Subject: Hand valve for our clamping benches

Hello,

We build pneumatic clamping benches for joinery and light metal shops. The operator moves a double-acting cylinder out or in by hand and must be able to stop it anywhere. We need a hand-lever air valve for this: five ports, three positions. When the lever is let go it must return by itself, and the cylinder must stay where it is. We expect to use 3,000 a year.

Supply is normally 6 bar and never above 10 bar, filtered, at -10 to +60 °C. We need 800 Nl/min at 6 bar with a 1 bar drop. The benches are dusty, so dirt must not get in around the lever. Operators work it all day, so please stay under 30 N at the knob. Some will lean on it at the end of its travel; it must survive 200 N there.

All ports are G1/4 to ISO 228-1, for push-in fittings with 7 mm studs and an 18 mm sealing face. Neighbouring ports on a face must be at least 20 mm apart. The valve must fit in 160 mm length, including the lever's travel, 45 mm width and 105 mm height, without fittings. It often hangs on a thin arm, so keep it below 400 g.

It is mounted in one of three ways: bolted down with M4 screws; bolted sideways with M3 screws to an air block that joins the supply and exhausts of several valves; or held behind a 4 mm panel, with the lever through one round hole of 22 mm at most.

A turning and milling shop in our group will make it. They have no budget for casting dies, and one fitter assembles the valves at a bench press.

Regards,
Purchasing, bench division

**Design reasoning**

**1. What the valve must do**

Released, it must block all five ports. Tilted one way, it feeds one cylinder line and vents the other; tilted back, it swaps them. Three loads matter: 10 bar inside, the return force against seal friction, and 200 N on the knob at the end of travel.

**2. A balanced spool, not poppets**

Poppets seal well, but a 50 mm² seat at 10 bar needs 50 N to open, and two open at once. With the lever and spring chosen below, that gives (100 + 59) × 12.4 / 62 = 32 N at the knob, over the limit. A spool whose lands all have one diameter is not pushed by pressure, provided both end rooms are vented.

**3. Ports on two faces**

Five ports in one face at 20 mm pitch span 98 mm with their seats. With 64 mm of end blocks that is 162 mm, already too long. So supply and exhausts share one face, as the air block wants, and the two outlets sit between them on the opposite face. Pitch is 22.5 mm on each face and 11.25 mm from chamber to chamber. The body is 64 mm long, the lever housing 36 and the spring cap 28: 128 in all.

**4. Seals that stay still**

Seals on the spool would be dragged over the port edges, and a lapped metal spool leaks enough to let a stopped cylinder creep. I therefore fix six seals in the 13 mm bore.
- Each is a brass ring with a bonded NBR lip inside and an O-ring outside. The lip is squeezed 14% on the 9 mm spool, the O-ring 25%.
- Five cages of glass-filled PBT hold the rings apart. Rings, cages and end sleeves butt on each other with 0.2 mm total play, so no rubber sets a length.
- At centre the lands reach at least 1.1 mm past each lip. I expect lip contact to spread 0.5 mm and the spool to centre within 0.2 mm. The stack can shift 0.1 mm either way, which leaves 0.3 mm before length tolerances; these must be added up before the ports can be called shut.

**5. Flow sets waist and stroke**

A 3.5 mm waist under an 8.75 mm lip opens π/4 × (8.75² − 3.5²) = 51 mm². A 4 mm stroke brings the full waist under the lip. The tightest place is round a land past the cage struts, about 40 mm². At 1 bar drop the air runs at about 155 m/s: 40 mm² × 155 m/s × 6.5 bar absolute, with a coefficient of 0.45 for the turns, gives about 1,100 Nl/min.

**6. One spring for both directions**

I estimate seal friction at 20 N greased and 46 N dry. Two opposed springs of 4.9 N/mm have no net force at centre, so dry friction would stop the spool 46 / 9.8 = 4.7 mm away: it would not return at all. One preloaded spring between two seats pushes with its full preload as soon as the spool leaves centre.
- Rate: 81,000 × 1.6⁴ / (8 × 15³ × 4) = 4.9 N/mm.
- Squeezed from 33 to 21 mm it gives 59 N, more than dry friction; at full stroke, 79 N.

**7. Lever ratio and stop**

The spool is driven 12.4 mm below the pivot and the knob's centre is 62 mm above it, a ratio of 5. Full stroke takes 18.8° each way. The knob needs (79 + 20) × 11.7 / 62 = 19 N greased, or 24 N dry. The lever's ball tip slides up and down in the spool's eye, so its arc does not lift the spool.

If the spool were the stop, a 200 N push would load it with 200 × 62 / 11.7 = 1,060 N. Instead the lever's taper lies on the slanted ends of a slot in the brass pivot bush. The spring seats are then still 0.5 mm apart.

The lever is tempered 42CrMo4. Its 5.6 mm neck clears the collar and is the weakest section: 200 × 44 / 17.2 mm³ = 510 MPa, against a yield of about 900 MPa.

**8. Dirt, panel and mounting**

A hexagonal collar screws onto the bush's M18 x 1 thread. It holds the rubber bellows and can clamp a panel through an 18.5 mm hole. The housing stands 1 mm above the body, so the panel bears on it alone. Four upright holes take M4 screws and three cross holes take M3. Exhaust ports sit 1.7 mm below the spool axis and the supply 2.3 mm above, which keeps their 18 mm seats clear of the M3 holes.

The room round the lever's tip needs a vent, because trapped air could keep the spool from returning while a clamp moves. It opens on the outlets' face, which the air block leaves free. An open 8 mm hole would lead dust straight to the tip, so a sintered bronze filter plug closes it. The tip has 8 − 7.9 = 0.1 mm of play in the spool's eye; the plug's 0.03 mm pores hold back grains big enough to wedge there.

**9. Making 3,000 a year without casting dies**

- **Body, housing, cap:** aluminium 6061-T6 bar, sawn, machined and painted, with fits and threads masked. The 64 cm³ body blank weighs 173 g; in brass it would be 540 g. Port bottoms stop 0.8 mm short of the bore.
- **Spool:** aluminium 7075-T6, turned with all lands in one chucking, cross-machined and nickel-plated.
- **Seal rings, spring seats, bush, collar:** turned brass; bush and collar nickel-plated.
- **End sleeves:** turned acetal.
- **Lever:** turned, cross-drilled, zinc-plated.
- **Cages:** injection-moulded; 15,000 a year carry a small two-plate tool, so they have no undercuts.
- **Lips and bellows:** compression-moulded NBR.
- **Spring:** cold-coiled.
- **Bought:** knob, pivot pin, O-rings, screws, washer, filter plug.

**10. Assembly by one fitter**

1. Grease the bore. With one sleeve held in a fixture, load rings and cages over a mandrel, then the second sleeve.
2. Ease the spool in, tail first.
3. Fit seat, spring, seat and washer. The M4 x 16 tail screw catches 3.2 mm of thread while the spring is free, then draws it up.
4. Screw on the cap.
5. Press the bush into the housing, slot along the valve; fit the housing with its lower screw.
6. Lower the lever into the eye, align it with a drift and press in the pivot pin. Only then fit the upper screw, which crosses the drift's hole.
7. Grease the lever's tip through the housing's vent, then press in the filter plug. Add collar, bellows and knob. Test for leaks in all three positions and for return to centre.

**11. Check against the brief**

- **Size:** met. 142.5 mm long with the knob at its outer end of travel, 40 wide, 95 high, against 160, 45 and 105.
- **Mass:** met, about 360 g against 400 g.
- **Ports:** met, with 10.7 mm of thread for 7 mm studs and 22.5 mm pitch against 20 mm. Studs longer than 9 mm do not fit; that is the price of a 40 mm width.
- **Flow:** to be tested; estimate 1,100 Nl/min.
- **10 bar, closed centre, return, temperature range:** to be tested.
- **Dirt:** to be tested in wood dust. The bellows covers the lever's opening, and the housing's vent lies behind 0.03 mm pores, against 0.1 mm of play at the lever's tip.
- **Knob force:** to be tested; estimate 19 to 24 N.
- **200 N at the stop:** to be tested. The lever has margin for a single push, but leaning both ways reverses the 510 MPa, so its neck must be calculated for fatigue. The more loaded M3 housing screw sees about 740 N. Over the 6.5 mm of wall above the spool's room, the bush's spigot presses the housing with 6 × 12,450 / (14 × 6.5²) = 126 MPa. Denting at the slot's mouth needs a trial.
- **All-day use:** not shown. The buyer must be asked for the strokes per day; lip wear and spring fatigue follow from that.
- **Mounting:** met for the M4 screws (four 4.2 mm holes) and for the air block (three 3.2 mm holes), which leaves the housing's vent free. The 4 mm panel is to be tested: the lever then clears the collar by only 0.2 mm, before tolerances, and a 5 mm panel would foul it. If the tolerances add up to more, the collar's flare must be widened. Knob, bellows and collar must come off to fit a panel.
- **Volume:** suits bar work and small moulds, without casting dies; not costed. The moulds' price has to be agreed with the buyer.

Limits and open points:
- Two M4 holes cross M3 holes, so only one set can be used at a time.
- One end-screw hole breaks into a dry M3 hole.
- A clogged filter plug would trap air and could keep the spool from returning while a clamp moves, so the plug must pass a test in wood dust before release.
- The 2 mm vent in the cap is open to dust; the bellows and the filter plug protect only the lever's end. It needs a filter of its own, which isn't in the model yet.
- A 150 N sideways pull twists the housing with about 11 N m. Two M3 screws hold roughly 9 N m by friction, so it may slip 0.2 mm before they bear. A dowel between housing and body, still to be drawn, must prevent this.
- Changing seals means taking off both end blocks and the spring pack.

design.py (build123d, millimetres) builds the pieces and their assembly, and ends with product, the parts list, where each made piece names the folder of its shop programs. Its other words: bodies: what moves as one, the first standing still; joins: how the copies of a body hold; joints: a tree, each at 0 in the pose drawn; stops: copies that meet at the end of a range; loops: pins that close a linkage; followers: pushed along until they touch; springs: their two ends; order: each copy with the way it comes from, and how far; show: about six seconds of the product at work; stands: false if it is held, hung or bolted down; mounted: what a wall, door or bench holds; along: threaded on before the wire is fixed; slings: cloth or cord fast to two bodies; yearly: how many are made in a year; spec: the ratings, loads, sizes and flows of such a product.

FILE: design.py
"""Hand-lever 5/3 pneumatic spool valve: G1/4, closed centre, spring-centred."""
from math import asin, degrees, radians, sqrt, tan

from build123d import *


# The three blocks: x runs along the spool, and heights count from its axis
WIDTH, HEIGHT, BAR_R, EDGE = 40, 25, 0.5, 0.3
BODY_L, HOUSING_L, CAP_L = 64, 36, 28

# Body
BORE, BORE_LEAD = 13, 0.5  # reamed, with a 30 degree lead-in for the O-rings
RAMP = 20  # degrees of each slope that an O-ring or a lip climbs
UNDERCUT_W, UNDERCUT = 8.8, 0.8  # round the bore at each port, so that the O-rings pass clear of its edges
PORT_D, PORT_PITCH, PORT_CORE, PORT_MOUTH = 13.16, 1.337, 11.8, 13.6  # G1/4, ISO 228-1
PORT_THREAD, PORT_DEPTH = 10.7, 12.7  # all that a width of 40 leaves over the seals; bottom-tapped for studs that enter 9
ORIFICE, ORIFICE_H, ORIFICE_DEPTH = 7, 11, 17  # an upright slot opens each port between two seals
FLOW_BORE = 8  # nominal: 50 mm2 between lip and waist, about 40 round a land past the struts
PORT_STEP = 22.5
CHAMBER = PORT_STEP / 2
NEAR_PORTS = [(-PORT_STEP, -1.7), (0, 2.3), (PORT_STEP, -1.7)]  # x, z of exhaust 5, supply 1, exhaust 3
FAR_PORTS = [(-CHAMBER, 0), (CHAMBER, 0)]  # outlets 4 and 2
MANIFOLD_D, MANIFOLD_X, MANIFOLD_Z = 3.2, 21.5, 10  # for M3 screws
MANIFOLD_HOLES = [(-MANIFOLD_X, MANIFOLD_Z), (0, -MANIFOLD_Z), (MANIFOLD_X, MANIFOLD_Z)]
NOTCH_W, NOTCH_DEPTH = 6.4, 3.7  # room for their heads
MOUNT_D, MOUNT_NEAR, MOUNT_FAR = 4.2, -14.5, 13  # for M4 screws
MOUNT_HOLES = [(-CHAMBER, MOUNT_NEAR), (CHAMBER, MOUNT_NEAR), (MANIFOLD_X, MOUNT_FAR), (-MANIFOLD_X, MOUNT_FAR)]

# End screws, ISO 4762 M3
SCREW_D, SCREW_PITCH, SCREW_HEAD_D, SCREW_HEAD_H, SCREW_KEY = 3, 0.5, 5.5, 3, 2.5
SCREW_CLEAR, SCREW_CBORE, SCREW_Y, SCREW_Z = 3.4, 5.8, 16.5, 9
SCREWS = [(-SCREW_Y, SCREW_Z), (SCREW_Y, -SCREW_Z)]
HOUSING_SCREW_L, CAP_SCREW_L, CBORE_DEPTH = 40, 30, 3
END_TAPS = {-1: (8.8, 9.6), 1: (6.8, 7.6)}  # thread and hole at each end of the body: the tap goes 1.8 past the screw

# Lever housing
HOUSING_RISE, LEDGE = 1, 2.5
HOUSING_TOP = HEIGHT / 2 + HOUSING_RISE
LEVER_X = -20.5  # from the body's end
PIVOT_Z, PIN_HOLE = 10.5, 3.5  # the pin's way in; its ends stand in this hole and lock the bush
PIN_D, PIN_L, PIN_SEAT = 3, 20, 2.98  # ISO 8734 pin, pressed into both cheeks of the bush
ACCESS_D, ACCESS_Z = 8, -0.5  # vents the room and, before its filter plug is in, lets grease in to the lever's tip
FILTER_D, FILTER_T, FILTER_SEAT, FILTER_DEPTH = 10, 3, 9.97, 3.5  # pressed against the seat's shoulder, 0.5 below the outlets' face
ROOM_D, ROOM_DEPTH = 14, 32.5  # for the spool's head
SOCKET_D, SOCKET_DEPTH = 14, 9  # bored H7 for the pivot bush

# Seal stack: sleeves, rings and cages butt on each other, and no rubber lies between them
RING_OD, RING_ID, RING_W, RING_BEVEL = 12.9, 10.5, 2.25, 0.4
ORING_ID, CORD, ORING_GROOVE = 11.5, 1, 1.3  # squeezed by a quarter; fills 81% of its groove
SEAL_ID, SEAL_W, LIP_R = 8.75, 1.3, 0.4  # free sizes; 70 Shore A, greased, squeezed by 14%
CAGE_OD, CAGE_ID, HOOP, STRUT, STRUTS, DRAFT = 12.9, 11, 1.2, 1.8, 4, 0.5
CAGE_L = CHAMBER - RING_W
SLEEVE_OD, SLEEVE_ID, FLANGE_D, RECESS_DEPTH, RECESS_D = 12.95, 9.1, 19.9, 2, 20
STACK_PLAY = 0.2  # in all, so that the end blocks clamp both flanges on the body
SLEEVE_L = (BODY_L - 5 * CHAMBER - RING_W - STACK_PLAY) / 2  # inside the bore

# Centring spring and its seats
STROKE, OVERTRAVEL = 4, 0.5
SPRING_ROOM_D, CAP_FLOOR, VENT_D = 17.5, 2, 2
PACK_X = BODY_L / 2 + RECESS_DEPTH
PACK_L = CAP_L - CAP_FLOOR - RECESS_DEPTH
SEAT_FLANGE_D, SEAT_FLANGE_T, SEAT_OD, SEAT_BORE, SEAT_DEPTH, SEAT_HOLE = 17, 1.5, 12.5, 10.5, 8.5, 6.6
SEAT_L = (PACK_L - STROKE - OVERTRAVEL) / 2  # the lever meets its stop before the seats meet
SPRING_OD, SPRING_WIRE, SPRING_COILS, SPRING_FREE = 16.6, 1.6, 4, 33  # 59 N at centre, 79 N at full stroke
SPRING_L = PACK_L - 2 * SEAT_FLANGE_T
TAIL_M, TAIL_PITCH, TAIL_SCREW_L, BUTTON_D, BUTTON_H = 4, 0.7, 16, 7.6, 2.2  # ISO 7380; it starts while the spring is free
WASHER_D, WASHER_BORE, WASHER_T = 9, 4.3, 0.8  # ISO 7089

# Spool
SPOOL_D, WAIST_D, RAMP_L, LAND_R, ROOT_R = 9, 3.5, 0.8, 0.3, 1.5
OVERLAP = 1.1  # closed centre: the lands keep their full diameter so far past each lip
LAND_GAP = CHAMBER - 2 * OVERLAP
WAIST_L = LAND_GAP - 2 * RAMP_L
RAMP_DROP = RAMP_L * tan(radians(RAMP))
TAIL_X, TAIL_D, TAIL_LEAD, TAIL_THREAD, TAIL_HOLE = PACK_X + SEAT_DEPTH, 8.2, 1.5, 17.5, 19
POST_D, POST_X = 6, PACK_X + PACK_L - SEAT_DEPTH  # carries the seats; its length sets the spring pack
HEAD_D, HEAD_FROM, HEAD_TO, HEAD_FLAT, FLAT_L, EYE_D = 12, -59, -39, 1.2, 16, 8
EYE_X = LEVER_X - BODY_L / 2

# Lever: heights count from the pivot
LEVER_D, LEVER_TOP = 8, 54
ARM, TIP_D, TIP_END, STEM_D, STEM_TOP, HUB = 12.4, 7.9, 3, 5.4, -7.5, 4  # ball tip
SLIM_D, SLIM_FROM, SLIM_TO, SHANK_FROM = 5.6, 18, 20, 24  # clears the collar at full swing
TIP = (sqrt(TIP_D**2 / 4 - TIP_END**2), -ARM - TIP_END)  # radius and height at both ends of the ball
STEM = (STEM_D / 2, -ARM + sqrt(TIP_D**2 - STEM_D**2) / 2)
SHANK = [(STEM_D / 2, STEM_TOP), (LEVER_D / 2, -HUB), (LEVER_D / 2, HUB), (SLIM_D / 2, SLIM_FROM), (SLIM_D / 2, SLIM_TO), (LEVER_D / 2, SHANK_FROM)]
CENTRE_DEPTH = 1.5  # the tip keeps its 60 degree centre hole
PIVOT_BORE = 3.05  # reamed to run on the standard pin
SWING = degrees(asin(STROKE / ARM))
KNOB_D, KNOB_H, KNOB_M, KNOB_PITCH, KNOB_DEPTH = 20, 18, 6, 1, 9  # ball knob, form E, M6
SEAM_D, SEAM_W = 20.1, 1.2  # the band round its equator
INSERT_D, INSERT_L = 9, 10.5
KNOB_STUD, RELIEF_D, RELIEF_L = 8, 4.6, 2

# Pivot bush: heights count from the housing's top. Its slot guides the lever, and the slot's ends stop it
SPIGOT_D, SPIGOT_L, NECK_D = SOCKET_D + 0.03, 7, 15.5  # pressed in until the neck seats on the housing
NECK_M, NECK_PITCH, THREAD_FROM, BUSH_TOP = 18, 1, 3, 8.5  # M18 x 1 for the collar
SLOT_W, SLOT_L = LEVER_D + 0.1, 10.6
PIN_Z = PIVOT_Z - HOUSING_TOP
HUB_AT_STOP, SLIM_AT_STOP = (Vector(corner).rotate(Axis.Z, -SWING) + (0, PIN_Z) for corner in SHANK[2:4])
STOP_SLOPE = (SLIM_AT_STOP.X - HUB_AT_STOP.X) / (SLIM_AT_STOP.Y - HUB_AT_STOP.Y)  # the lever's taper lies flat on the stop
STOP_FROM = HUB_AT_STOP.Y + (SLOT_L / 2 - HUB_AT_STOP.X) / STOP_SLOPE
SLOT_MOUTH = SLOT_L + 2 * STOP_SLOPE * (BUSH_TOP - STOP_FROM)

# Collar, a cap nut that is tightened on the bush's top or on a panel: heights count from the housing's top
COLLAR_AF, COLLAR_TURN, SKIRT_D, SKIRT_Z, HEX_FROM, HEX_TOP, HEX_BEVEL = 21, 12, 20.6, 3.5, 5.3, 11, 10
HEX_R = 12.5  # the bevels run out past the corners
HEX_DROP = (HEX_R - SKIRT_D / 2) * tan(radians(HEX_BEVEL))
RUNOUT_D, RUNOUT_W = 18.2, 1.5  # ends its thread
GROOVE_D, GROOVE_W, COLLAR_H = 19, 1.2, 13  # holds the bellows' bead
COLLAR_BORE, FLARE_D = 15.5, 17.6  # room for the lever's swing

# Bellows: radius and height over the hexagon of each corner before it is rounded, from the foot up
FOOT_R, CUFF_R, BELLOWS_H = 11.2, 5.8, 17.3
FOLDS = [(FOOT_R, 4.1), (6.6, 5.4), (11.2, 7), (6, 9.7), (9.4, 10.8), (CUFF_R, 13.2)]
FOLDS_INSIDE = [(SKIRT_D / 2, 3.2), (3.6, 5.3), (8.8, 7.2), (3.5, 10), (7.3, 11.2), (3.7, 13.4)]
SHELF_R, CREST_R, VALLEY_R = 1.5, 0.9, 0.2
GRIP = 0.3  # bead and cuff are stretched by this much a side

UP = (Align.CENTER, Align.CENTER, Align.MIN)
DOWN = (Align.CENTER, Align.CENTER, Align.MAX)
NEAR = Plane.XZ.offset(WIDTH / 2)
FAR = Plane.XZ.offset(-WIDTH / 2)


def bores(plane, places, *steps):
    """Stepped holes as (diameter, depth); a positive depth runs against the plane's normal."""
    with BuildPart(mode=Mode.PRIVATE) as holes:
        for d, depth in steps:
            with BuildSketch(plane), Locations(*places):
                Circle(d / 2)
            extrude(amount=-depth)
    return holes.part


def mouths(part, axis, *ends):
    """The rims of the holes in the part's first (0) or last (-1) face along the axis."""
    faces = part.faces().filter_by(axis).sort_by(axis)
    return [rim.edge() for end in ends for rim in faces[end].inner_wires()]


def corners(sketch, points):
    """The sketch's vertices at these points."""
    return [v for v in sketch.vertices() if any((Vector(v) - Vector(p)).length < 1e-6 for p in points)]


def make_body():
    with BuildPart() as body:
        with BuildSketch(Plane.YZ):
            RectangleRounded(WIDTH, HEIGHT, BAR_R)
        extrude(amount=BODY_L / 2, both=True)
        chamfer(body.faces().filter_by(Axis.X).edges(), EDGE)
        for side, places, way in ((NEAR, NEAR_PORTS, 1), (FAR, FAR_PORTS, -1)):
            add(bores(side, places, (PORT_D, way * PORT_THREAD), (PORT_CORE, way * PORT_DEPTH)), mode=Mode.SUBTRACT)
            with BuildSketch(side), Locations(*places):
                SlotOverall(ORIFICE_H, ORIFICE, rotation=90)
            extrude(amount=-way * ORIFICE_DEPTH, mode=Mode.SUBTRACT)
        chamfer(mouths(body, Axis.Y, 0, -1), (PORT_MOUTH - PORT_D) / 2)
        for way, (thread, hole) in END_TAPS.items():
            end = Plane.YZ.offset(way * BODY_L / 2)
            add(bores(end, SCREWS, (SCREW_D, way * thread), (SCREW_D - SCREW_PITCH, way * hole)), mode=Mode.SUBTRACT)
            with Locations(Plane(end.origin, z_dir=(way, 0, 0))):
                CounterSinkHole(BORE / 2, BORE / 2 + BORE_LEAD, counter_sink_angle=60)
        with BuildSketch(), Locations(*[(x, BORE / 2) for x, z in NEAR_PORTS + FAR_PORTS]):
            Trapezoid(UNDERCUT_W, UNDERCUT, RAMP, align=(Align.CENTER, Align.MIN))
        revolve(axis=Axis.X, mode=Mode.SUBTRACT)
        with Locations(NEAR), Locations(*MANIFOLD_HOLES):
            CounterSinkHole(MANIFOLD_D / 2, MANIFOLD_D / 2 + EDGE, counter_sink_angle=90)
        with BuildSketch(FAR):
            for x, z in MANIFOLD_HOLES:
                SlotCenterPoint((x, 2 * z), (x, z), NOTCH_W)
        extrude(amount=NOTCH_DEPTH, mode=Mode.SUBTRACT)
        with Locations(*MOUNT_HOLES):
            Hole(MOUNT_D / 2)
        chamfer(mouths(body, Axis.Z, -1), EDGE)
    return body.part


def make_lever_housing():
    with BuildPart() as housing:
        with BuildSketch(Plane.YZ), Locations((0, HOUSING_RISE / 2)):
            RectangleRounded(WIDTH, HEIGHT + HOUSING_RISE, BAR_R)
        extrude(amount=-HOUSING_L)
        chamfer(housing.faces().filter_by(Axis.X).edges(), EDGE)
        with BuildSketch(Plane.XZ), Locations((0, HEIGHT / 2)):  # the ledge, level with the body
            Polygon((0, 0), (0, HOUSING_RISE), (-LEDGE - HOUSING_RISE, HOUSING_RISE), (-LEDGE, 0), align=None)
        extrude(amount=WIDTH, both=True, mode=Mode.SUBTRACT)
        add(bores(Plane.YZ, [(0, 0)], (RECESS_D, RECESS_DEPTH), (ROOM_D, ROOM_DEPTH)), mode=Mode.SUBTRACT)
        add(bores(Plane.YZ.offset(-HOUSING_L), SCREWS, (SCREW_CBORE, -CBORE_DEPTH), (SCREW_CLEAR, -HOUSING_L)), mode=Mode.SUBTRACT)
        add(bores(Plane.XY.offset(HOUSING_TOP), [(LEVER_X, 0)], (SOCKET_D, SOCKET_DEPTH)), mode=Mode.SUBTRACT)
        add(bores(FAR, [(LEVER_X, ACCESS_Z)], (FILTER_SEAT, -FILTER_DEPTH), (ACCESS_D, -WIDTH / 2)), mode=Mode.SUBTRACT)
        add(bores(NEAR, [(LEVER_X, PIVOT_Z)], (PIN_HOLE, WIDTH)), mode=Mode.SUBTRACT)
        chamfer(mouths(housing, Axis.Y, 0, -1), EDGE)
    return housing.part


def make_spring_cap():
    with BuildPart() as cap:
        with BuildSketch(Plane.YZ):
            RectangleRounded(WIDTH, HEIGHT, BAR_R)
        extrude(amount=CAP_L)
        chamfer(cap.faces().filter_by(Axis.X).edges(), EDGE)
        add(bores(Plane.YZ, [(0, 0)], (RECESS_D, -RECESS_DEPTH), (SPRING_ROOM_D, CAP_FLOOR - CAP_L), (VENT_D, -CAP_L)), mode=Mode.SUBTRACT)
        add(bores(Plane.YZ.offset(CAP_L), SCREWS, (SCREW_CBORE, CBORE_DEPTH), (SCREW_CLEAR, CAP_L)), mode=Mode.SUBTRACT)
    return cap.part


def make_spool():
    flanks = [x + way * WAIST_L / 2 for x in (-CHAMBER, CHAMBER) for way in (-1, 1)]
    with BuildPart() as spool:
        with BuildSketch() as half:
            Polygon((HEAD_FROM, 0), (POST_X, 0), (POST_X, POST_D / 2), (TAIL_X, POST_D / 2), (TAIL_X, TAIL_D / 2), (TAIL_X - TAIL_LEAD, SPOOL_D / 2),
                    (HEAD_TO, SPOOL_D / 2), (HEAD_TO - (HEAD_D - SPOOL_D) / 2, HEAD_D / 2), (HEAD_FROM, HEAD_D / 2), align=None)
            with Locations((-CHAMBER, SPOOL_D / 2), (CHAMBER, SPOOL_D / 2)):
                Trapezoid(LAND_GAP, RAMP_DROP, RAMP, rotation=180, align=(Align.CENTER, Align.MIN), mode=Mode.SUBTRACT)
                Rectangle(WAIST_L, SPOOL_D - WAIST_D, mode=Mode.SUBTRACT)
            fillet(corners(half, [(x, SPOOL_D / 2 - RAMP_DROP) for x in flanks]), LAND_R)
            fillet(corners(half, [(x, WAIST_D / 2) for x in flanks]), ROOT_R)
        revolve(axis=Axis.X)
        with Locations((HEAD_FROM, 0, HEAD_FLAT)):  # the flat lets the lever's stem and hub lean
            Box(FLAT_L, HEAD_D, HEAD_D, align=(Align.MIN, Align.CENTER, Align.MIN), mode=Mode.SUBTRACT)
        with Locations((EYE_X, 0)):
            Hole(EYE_D / 2)
        add(bores(Plane.YZ.offset(POST_X), [(0, 0)], (TAIL_M, TAIL_THREAD), (TAIL_M - TAIL_PITCH, TAIL_HOLE)), mode=Mode.SUBTRACT)
    return spool.part


def make_seal_ring():
    """Carries the lip inside and the O-ring outside; the cages bear on its faces."""
    with BuildPart() as ring:
        Cylinder(RING_OD / 2, RING_W)
        Hole(RING_ID / 2)
        chamfer(mouths(ring, Axis.Z, 0, -1), RING_BEVEL)
        with BuildSketch(Plane.XZ), Locations((RING_OD / 2, 0)):
            Rectangle(RING_OD - ORING_ID, ORING_GROOVE)
        revolve(mode=Mode.SUBTRACT)
    return ring.part


def make_seal():
    """A rounded lip, vulcanised into its ring so that the air cannot wash it out."""
    crest = SEAL_ID / 2 + LIP_R
    with BuildPart() as seal:
        with BuildSketch(Plane.XZ):
            Polygon((crest, -LIP_R), (RING_ID / 2, -SEAL_W / 2), (RING_ID / 2, SEAL_W / 2), (crest, LIP_R), align=None)
            with Locations((crest, 0)):
                Circle(LIP_R)
        revolve()
    return seal.part


def make_o_ring():
    with BuildPart() as ring:
        Torus((ORING_ID + CORD) / 2, CORD / 2)
    return ring.part


def make_cage():
    """Struts on a hoop: their ends lie in the bore and hold two seal rings apart."""
    with BuildPart() as cage:
        with BuildSketch() as hoop:
            Circle(CAGE_OD / 2)
            Circle(CAGE_ID / 2, mode=Mode.SUBTRACT)
        extrude(amount=HOOP / 2, both=True)
        with BuildSketch():
            with PolarLocations(CAGE_OD / 2, STRUTS, start_angle=180 / STRUTS):
                Rectangle(CAGE_OD / 2, STRUT)
            add(hoop.sketch, mode=Mode.INTERSECT)
        extrude(amount=CAGE_L / 2, both=True, taper=DRAFT)
    return cage.part


def make_end_sleeve():
    """Guides the spool, closes the stack and locates the end block, which clamps its flange on the body."""
    with BuildPart() as sleeve:
        Cylinder(FLANGE_D / 2, RECESS_DEPTH, align=DOWN)
        Cylinder(SLEEVE_OD / 2, SLEEVE_L, align=UP)
        Hole(SLEEVE_ID / 2)
    return sleeve.part


def make_spring_seat():
    with BuildPart() as seat:
        Cylinder(SEAT_FLANGE_D / 2, SEAT_FLANGE_T, align=UP)
        Cylinder(SEAT_OD / 2, SEAT_L, align=UP)
        chamfer(seat.edges().sort_by(Axis.Z)[-1], EDGE)
        add(bores(Plane.XY, [(0, 0)], (SEAT_BORE, -SEAT_DEPTH), (SEAT_HOLE, -SEAT_L)), mode=Mode.SUBTRACT)
    return seat.part


def make_spring():
    with BuildPart() as spring:
        Cylinder(SPRING_OD / 2, SPRING_L, align=UP)
        Hole(SPRING_OD / 2 - SPRING_WIRE)
    return spring.part


def make_lever():
    with BuildPart() as lever:
        with BuildSketch(Plane.XZ):
            with BuildLine():
                ThreePointArc(TIP, (TIP_D / 2, -ARM), STEM)
                Polyline(STEM, *SHANK, (LEVER_D / 2, LEVER_TOP), (0, LEVER_TOP),
                         (0, TIP[1] + CENTRE_DEPTH), (CENTRE_DEPTH * tan(radians(30)), TIP[1]), TIP)
            make_face()
        revolve()
        with Locations((0, 0, LEVER_TOP + KNOB_STUD)):
            Cylinder(RELIEF_D / 2, KNOB_STUD, align=DOWN)
            Cylinder(KNOB_M / 2, KNOB_STUD - RELIEF_L, align=DOWN)
        chamfer(lever.edges().sort_by(Axis.Z)[-1], (KNOB_M - RELIEF_D) / 2)
        with Locations(Plane.XZ):
            Hole(PIVOT_BORE / 2)
    return lever.part


def make_pivot_bush():
    with BuildPart() as bush:
        with Locations((0, 0, BUSH_TOP)):
            Cylinder(NECK_M / 2, BUSH_TOP - THREAD_FROM, align=DOWN)
        chamfer(bush.edges().filter_by(GeomType.CIRCLE), NECK_PITCH / 2)
        Cylinder(NECK_D / 2, THREAD_FROM, align=UP)
        Cylinder(SPIGOT_D / 2, SPIGOT_L, align=DOWN)
        chamfer(bush.edges().sort_by(Axis.Z)[0], EDGE)
        for z, length in ((-SPIGOT_L, SLOT_L), (STOP_FROM, SLOT_L), (BUSH_TOP, SLOT_MOUTH)):
            with BuildSketch(Plane.XY.offset(z)):
                SlotOverall(length, SLOT_W)
        loft(ruled=True, mode=Mode.SUBTRACT)
        with Locations(Plane.XZ), Locations((0, PIN_Z)):
            Hole(PIN_SEAT / 2)
    return bush.part


def make_collar():
    rim, runout = SKIRT_D / 2, BUSH_TOP - RUNOUT_W
    with BuildPart() as collar:
        with BuildSketch(Plane.XZ):
            Polygon((COLLAR_BORE / 2, BUSH_TOP), (RUNOUT_D / 2, BUSH_TOP), (RUNOUT_D / 2, runout), (NECK_M / 2, runout), (NECK_M / 2, SKIRT_Z),
                    (rim, SKIRT_Z), (rim, HEX_FROM), (HEX_R, HEX_FROM + HEX_DROP), (HEX_R, HEX_TOP - HEX_DROP), (rim, HEX_TOP),
                    (GROOVE_D / 2, HEX_TOP), (GROOVE_D / 2, HEX_TOP + GROOVE_W), (rim, HEX_TOP + GROOVE_W), (rim, COLLAR_H - EDGE),
                    (rim - EDGE, COLLAR_H), (FLARE_D / 2, COLLAR_H), align=None)
        revolve()
        with BuildSketch():
            RegularPolygon(COLLAR_AF / 2, 6, major_radius=False)
        extrude(amount=COLLAR_H, mode=Mode.INTERSECT)
    return collar.part


def make_bellows():
    bead, cuff = GROOVE_D / 2 - GRIP, LEVER_D / 2 - GRIP
    with BuildPart() as bellows:
        with BuildSketch(Plane.XZ) as wall:
            Polygon((bead, 0), (FOOT_R, 0), *FOLDS, (CUFF_R, BELLOWS_H), (cuff, BELLOWS_H),
                    *FOLDS_INSIDE[::-1], (SKIRT_D / 2, GROOVE_W), (bead, GROOVE_W), align=None)
            fillet(corners(wall, [FOLDS[0], (CUFF_R, BELLOWS_H)]), SHELF_R)
            fillet(corners(wall, FOLDS[2::2] + FOLDS_INSIDE[1:4:2] + [(FOOT_R, 0), FOLDS_INSIDE[0]]), CREST_R)
            fillet(corners(wall, FOLDS[1::2] + FOLDS_INSIDE[2::2]), VALLEY_R)
        revolve()
    return bellows.part


def make_knob():
    with BuildPart() as knob:
        with Locations((0, 0, KNOB_H - KNOB_D / 2)):
            Sphere(KNOB_D / 2)
            Cylinder(SEAM_D / 2, SEAM_W)
        split(bisect_by=Plane.XY)
        Cylinder(INSERT_D / 2, INSERT_L, align=UP, mode=Mode.SUBTRACT)
    return knob.part


def make_knob_insert():
    with BuildPart() as insert:
        Cylinder(INSERT_D / 2, INSERT_L, align=UP)
        Cylinder(KNOB_M / 2, KNOB_DEPTH, align=UP, mode=Mode.SUBTRACT)
    return insert.part


def make_pivot_pin():
    with BuildPart() as pin:
        Cylinder(PIN_D / 2, PIN_L, align=UP)
        chamfer(pin.edges().filter_by(GeomType.CIRCLE), EDGE)
    return pin.part


def make_screw(length):
    with BuildPart() as screw:
        Cylinder(SCREW_HEAD_D / 2, SCREW_HEAD_H, align=UP)
        Cylinder(SCREW_D / 2, length, align=DOWN)
        chamfer([screw.edges().sort_by(Axis.Z)[end] for end in (0, -1)], EDGE)
        with BuildSketch(Plane.XY.offset(SCREW_HEAD_H)):
            RegularPolygon(SCREW_KEY / 2, 6, major_radius=False)
        extrude(amount=-SCREW_HEAD_H / 2, mode=Mode.SUBTRACT)
    return screw.part


def make_tail_screw():
    with BuildPart() as screw:
        with BuildSketch(Plane.XZ):
            with BuildLine():
                Polyline((SCREW_KEY * 0.7, BUTTON_H), (0, BUTTON_H), (0, 0), (BUTTON_D / 2, 0), (BUTTON_D / 2, EDGE))
                RadiusArc((SCREW_KEY * 0.7, BUTTON_H), (BUTTON_D / 2, EDGE), TAIL_M)
            make_face()
        revolve()
        Cylinder(TAIL_M / 2, TAIL_SCREW_L, align=DOWN)
        with BuildSketch(Plane.XY.offset(BUTTON_H)):
            RegularPolygon(SCREW_KEY / 2, 6, major_radius=False)
        extrude(amount=-BUTTON_H / 2, mode=Mode.SUBTRACT)
    return screw.part


def make_washer():
    with BuildPart() as washer:
        Cylinder(WASHER_D / 2, WASHER_T, align=UP)
        Hole(WASHER_BORE / 2)
    return washer.part


def make_filter_plug():
    with BuildPart() as plug:
        Cylinder(FILTER_D / 2, FILTER_T, align=UP)
    return plug.part


# Places in the product
AXIS_Z = HEIGHT / 2
PIVOT = [EYE_X, 0, AXIS_Z + PIVOT_Z]
DECK = AXIS_Z + HOUSING_TOP
SEALS = [(n - 2.5) * CHAMBER for n in range(6)]


def along(x, way=1, y=0, z=0):
    """Lays a piece's z along the spool's axis."""
    return Location((x, y, AXIS_Z + z), (0, 90 * way, 0))


if __name__ == "__main__":
    seal_ring, seal, o_ring = make_seal_ring(), make_seal(), make_o_ring()
    cage, sleeve, seat = make_cage(), make_end_sleeve(), make_spring_seat()
    housing_screw, cap_screw = make_screw(HOUSING_SCREW_L), make_screw(CAP_SCREW_L)
    assembly = Compound(children=[
        Location((0, 0, AXIS_Z)) * make_body(),  # Body-1
        Location((-BODY_L / 2, 0, AXIS_Z)) * make_lever_housing(),  # Lever housing-1
        Location((BODY_L / 2, 0, AXIS_Z)) * make_spring_cap(),  # Spring cap-1
        *[along(CBORE_DEPTH - HOUSING_L - BODY_L / 2, -1, y, z) * housing_screw for y, z in SCREWS],  # Housing screw
        *[along(BODY_L / 2 + CAP_L - CBORE_DEPTH, 1, y, z) * cap_screw for y, z in SCREWS],  # Cap screw
        *[along(x) * seal_ring for x in SEALS],  # Seal ring
        *[along(x) * seal for x in SEALS],  # Seal
        *[along(x) * o_ring for x in SEALS],  # O-ring
        *[along((n - 2) * CHAMBER) * cage for n in range(5)],  # Cage
        *[along(-way * BODY_L / 2, way) * sleeve for way in (1, -1)],  # End sleeve
        Location((0, 0, AXIS_Z)) * make_spool(),  # Spool-1
        along(PACK_X) * seat,  # Spring seat-1
        along(PACK_X + PACK_L, -1) * seat,  # Spring seat-2
        along(PACK_X + SEAT_FLANGE_T) * make_spring(),  # Spring-1
        along(POST_X) * make_washer(),  # Washer-1
        along(POST_X + WASHER_T) * make_tail_screw(),  # Tail screw-1
        Location((EYE_X, 0, DECK)) * make_pivot_bush(),  # Pivot bush-1
        Location(PIVOT) * make_lever(),  # Lever-1
        Location((EYE_X, PIN_L / 2, PIVOT[2]), (90, 0, 0)) * make_pivot_pin(),  # Pivot pin-1
        Location((EYE_X, WIDTH / 2 - FILTER_DEPTH, AXIS_Z + ACCESS_Z), (-90, 0, 0)) * make_filter_plug(),  # Filter plug-1
        Location((EYE_X, 0, DECK), (0, 0, COLLAR_TURN)) * make_collar(),  # Collar-1
        Location((EYE_X, 0, DECK + HEX_TOP)) * make_bellows(),  # Bellows-1
        Location((EYE_X, 0, PIVOT[2] + LEVER_TOP)) * make_knob(),  # Knob-1
        Location((EYE_X, 0, PIVOT[2] + LEVER_TOP)) * make_knob_insert(),  # Knob insert-1
    ])

GREY = "#aaa791 paint"
KNOB = "ball knob with brass insert 20 mm, M6, black"
LEFT, RIGHT, TOP = [-1, 0, 0], [1, 0, 0], [0, 0, 1]
PORT_5, PORT_1, PORT_3 = ([x, 2 - WIDTH / 2, AXIS_Z + z] for x, z in NEAR_PORTS)
PORT_4, PORT_2 = ([x, WIDTH / 2 - 2, AXIS_Z + z] for x, z in FAR_PORTS)
THREADLOCKED = [("Tail screw-1", "Spool-1"), ("Lever-1", "Knob insert-1"),
                *[(f"{end} screw-{n}", "Body-1") for end in ("Housing", "Cap") for n in (1, 2)]]
STACK = [copy for n in range(1, 6) for copy in (f"@seal {n}", f"Cage-{n}")] + ["@seal 6"]

product = {
    "name": "Hand-lever 5/3 pneumatic valve, G1/4",
    "yearly": 3000,
    "pieces": {
        "Body": {"folder": "body", "material": "aluminium 6061-T6", "finish": GREY, "inside": "aluminium"},  # only bore, ports and threads stay bare
        "Lever housing": {"folder": "lever_housing", "material": "aluminium 6061-T6", "finish": GREY},
        "Spring cap": {"folder": "spring_cap", "material": "aluminium 6061-T6", "finish": GREY},
        "Spool": {"folder": "spool", "material": "aluminium 7075-T6", "finish": "nickel"},
        "Seal ring": {"folder": "seal_ring", "material": "brass C360", "finish": "brass"},
        "Seal": {"folder": "seal", "material": "rubber NBR", "finish": "black rubber"},
        "Cage": {"folder": "cage", "material": "PBT-GF30", "finish": "black plastic"},
        "End sleeve": {"folder": "end_sleeve", "material": "acetal (POM)", "finish": "white plastic"},
        "Spring seat": {"folder": "spring_seat", "material": "brass C360", "finish": "brass"},
        "Spring": {"folder": "spring", "material": "spring steel", "finish": "phosphated steel"},
        "Lever": {"folder": "lever", "material": "alloy steel 42CrMo4", "finish": "zinc steel"},
        "Pivot bush": {"folder": "pivot_bush", "material": "brass C360", "finish": "nickel",
                       "threads": [{"male": True, "d": NECK_M, "pitch": NECK_PITCH, "from": [0, 0, BUSH_TOP], "to": [0, 0, THREAD_FROM]}]},
        "Collar": {"folder": "collar", "material": "brass C360", "finish": "nickel",
                   "threads": [{"male": False, "d": NECK_M, "pitch": NECK_PITCH, "from": [0, 0, SKIRT_Z], "to": [0, 0, BUSH_TOP - RUNOUT_W]}]},
        "Bellows": {"folder": "bellows", "material": "rubber NBR", "finish": "black rubber"},
        "Knob": {"bought": KNOB, "material": "phenolic plastic", "finish": "polished black plastic", "grams": 4.9},
        "Knob insert": {"bought": KNOB, "material": "brass", "finish": "brass", "grams": 3.0,
                        "threads": [{"male": False, "d": KNOB_M, "pitch": KNOB_PITCH, "from": [0, 0, 0], "to": [0, 0, KNOB_DEPTH]}]},
        "Pivot pin": {"bought": f"hardened dowel pin {PIN_D} m6 x {PIN_L}, steel, ISO 8734", "material": "hardened steel, 60 HRC", "finish": "ground steel", "grams": 1.1},
        "O-ring": {"bought": f"ORING {ORING_ID}x{CORD}", "material": "rubber NBR", "finish": "black rubber"},
        "Tail screw": {"bought": f"ISO7380 M4x{TAIL_SCREW_L}", "finish": "zinc steel"},
        "Washer": {"bought": "ISO7089 M4", "finish": "zinc steel"},
        "Filter plug": {"bought": f"sintered bronze filter disc {FILTER_D} x {FILTER_T}, 0.03 mm pores", "material": "sintered bronze", "finish": "brass", "grams": 1.3},
        "Housing screw": {"bought": f"ISO4762 M3x{HOUSING_SCREW_L}", "finish": "zinc steel"},
        "Cap screw": {"bought": f"ISO4762 M3x{CAP_SCREW_L}", "finish": "zinc steel"},
    },
    "bodies": {"frame": ["Body-1"], "lever": ["Lever-1", "Knob-1", "Knob insert-1"], "spool": ["Spool-1", "Washer-1", "Tail screw-1"],
               "inner seat": ["Spring seat-1"], "outer seat": ["Spring seat-2"]},
    "joins": [["Pivot bush-1", "Lever housing-1", "press"], ["Pivot pin-1", "Pivot bush-1", "press"],
              ["Filter plug-1", "Lever housing-1", "press"],
              *[[f"Seal-{n}", f"Seal ring-{n}", "overmould"] for n in range(1, 7)],
              ["Bellows-1", "Collar-1", "snap"],  # a rubber bead stretched into a groove
              ["Knob-1", "Knob insert-1", "glue"],  # the knob is sold moulded over its insert
              *[[male, female, "glue"] for male, female in THREADLOCKED]],  # medium threadlocker, which a tool undoes
    "joints": [
        {"name": "lever", "type": "hinge", "on": "frame", "moves": "lever", "at": PIVOT, "axis": [0, 1, 0], "range": [-SWING, SWING]},
        {"name": "spool", "type": "slide", "on": "frame", "moves": "spool", "at": [0, 0, AXIS_Z], "axis": RIGHT, "range": [-STROKE, STROKE]},
        {"name": "inner seat", "type": "slide", "on": "frame", "moves": "inner seat", "at": [PACK_X, 0, AXIS_Z], "axis": RIGHT, "range": [0, STROKE]},
        {"name": "outer seat", "type": "slide", "on": "frame", "moves": "outer seat", "at": [PACK_X + PACK_L, 0, AXIS_Z], "axis": RIGHT, "range": [-STROKE, 0]},
    ],
    "loops": [{"between": ["spool", "lever"], "type": "slot", "at": [EYE_X, 0, PIVOT[2] - ARM], "axis": [0, 1, 0], "along": TOP}],
    "followers": [{"joint": "inner seat", "between": ["Spring seat-1", "Spool-1"], "toward": -1},
                  {"joint": "outer seat", "between": ["Spring seat-2", "Washer-1"], "toward": 1}],
    "stops": [{"joint": "lever", "at": angle, "between": ["Lever-1", "Pivot bush-1"]} for angle in (-SWING, SWING)],
    "springs": [{"copy": "Spring-1", "from": ["inner seat", [PACK_X + SEAT_FLANGE_T, 0, AXIS_Z]],
                 "to": ["outer seat", [PACK_X + PACK_L - SEAT_FLANGE_T, 0, AXIS_Z]]}],
    "slings": [["Bellows-1", "frame", "lever"]],
    "order": [
        *[{"group": f"seal {n}", "steps": [{"put": [f"Seal ring-{n}"]}, {"put": [f"Seal-{n}"], "from": RIGHT, "travel": 5},  # moulded in its ring
                                           {"put": [f"O-ring-{n}"], "from": RIGHT, "travel": 5}]} for n in range(1, 7)],
        {"put": ["Body-1"]},
        {"put": ["End sleeve-1"], "from": LEFT, "travel": 10},  # a fixture holds the sleeves until the end blocks are on
        *[{"put": [copy], "from": RIGHT, "travel": 70} for copy in STACK],  # greased, over a mandrel
        {"put": ["End sleeve-2"], "from": RIGHT, "travel": 10},
        {"put": ["Spool-1"], "from": LEFT, "travel": 90},  # held by its flat while the tail screw draws the spring up
        *[{"put": [copy], "from": RIGHT, "travel": 30} for copy in ("Spring seat-1", "Spring-1", "Spring seat-2", "Washer-1", "Tail screw-1", "Spring cap-1")],
        {"put": ["Cap screw-1", "Cap screw-2"], "from": RIGHT, "travel": 40},
        {"group": "housing", "steps": [{"put": ["Lever housing-1"]}, {"put": ["Pivot bush-1"], "from": TOP, "travel": 15}]},  # a blade on the punch sets the slot along the valve
        {"put": ["@housing"], "from": LEFT, "travel": 35},
        {"put": ["Housing screw-2"], "from": LEFT, "travel": 50},
        {"put": ["Lever-1"], "from": TOP, "travel": 35},
        {"put": ["Pivot pin-1"], "from": [0, 1, 0], "travel": 40},  # it pushes out a drift that lines the lever up from the near side
        {"put": ["Housing screw-1"], "from": LEFT, "travel": 50},
        {"put": ["Filter plug-1"], "from": [0, 1, 0], "travel": 15},  # after the lever's tip is greased
        {"put": ["Collar-1"], "from": TOP, "travel": 60},
        {"put": ["Bellows-1"], "from": TOP, "travel": 55},
        {"put": ["Knob-1", "Knob insert-1"], "from": TOP, "travel": 15},
    ],
    "show": [{"move": {"lever": angle}, "seconds": 1.5} for angle in (SWING, 0, -SWING, 0)],
    "stands": False,
    "mounted": ["Body-1"],
    "spec": {
        "size": [128, 40, 95],
        "grams": 360,
        "mates": [["Body-1", "G1/4 port", [x, way * WIDTH / 2, AXIS_Z + z], [0, way, 0]]
                  for way, ports in ((-1, NEAR_PORTS), (1, FAR_PORTS)) for x, z in ports],
        "work": [{"drive": "lever", "by": "hand", "out": "spool", "travel": 2 * STROKE, "newtons": 50}],
        "loads": [{"in": "Body-1", "bar": 10}, {"joint": "lever", "newtons": 200}],
        "flows": [{"of": "air", "bar": 10, "in": source, "out": sink, "open": {"lever": angle}, "shut": {"lever": 0}, "bore": FLOW_BORE}
                  for source, sink, angle in ((PORT_1, PORT_2, SWING), (PORT_4, PORT_5, SWING), (PORT_1, PORT_4, -SWING), (PORT_2, PORT_3, -SWING))],
    },
}
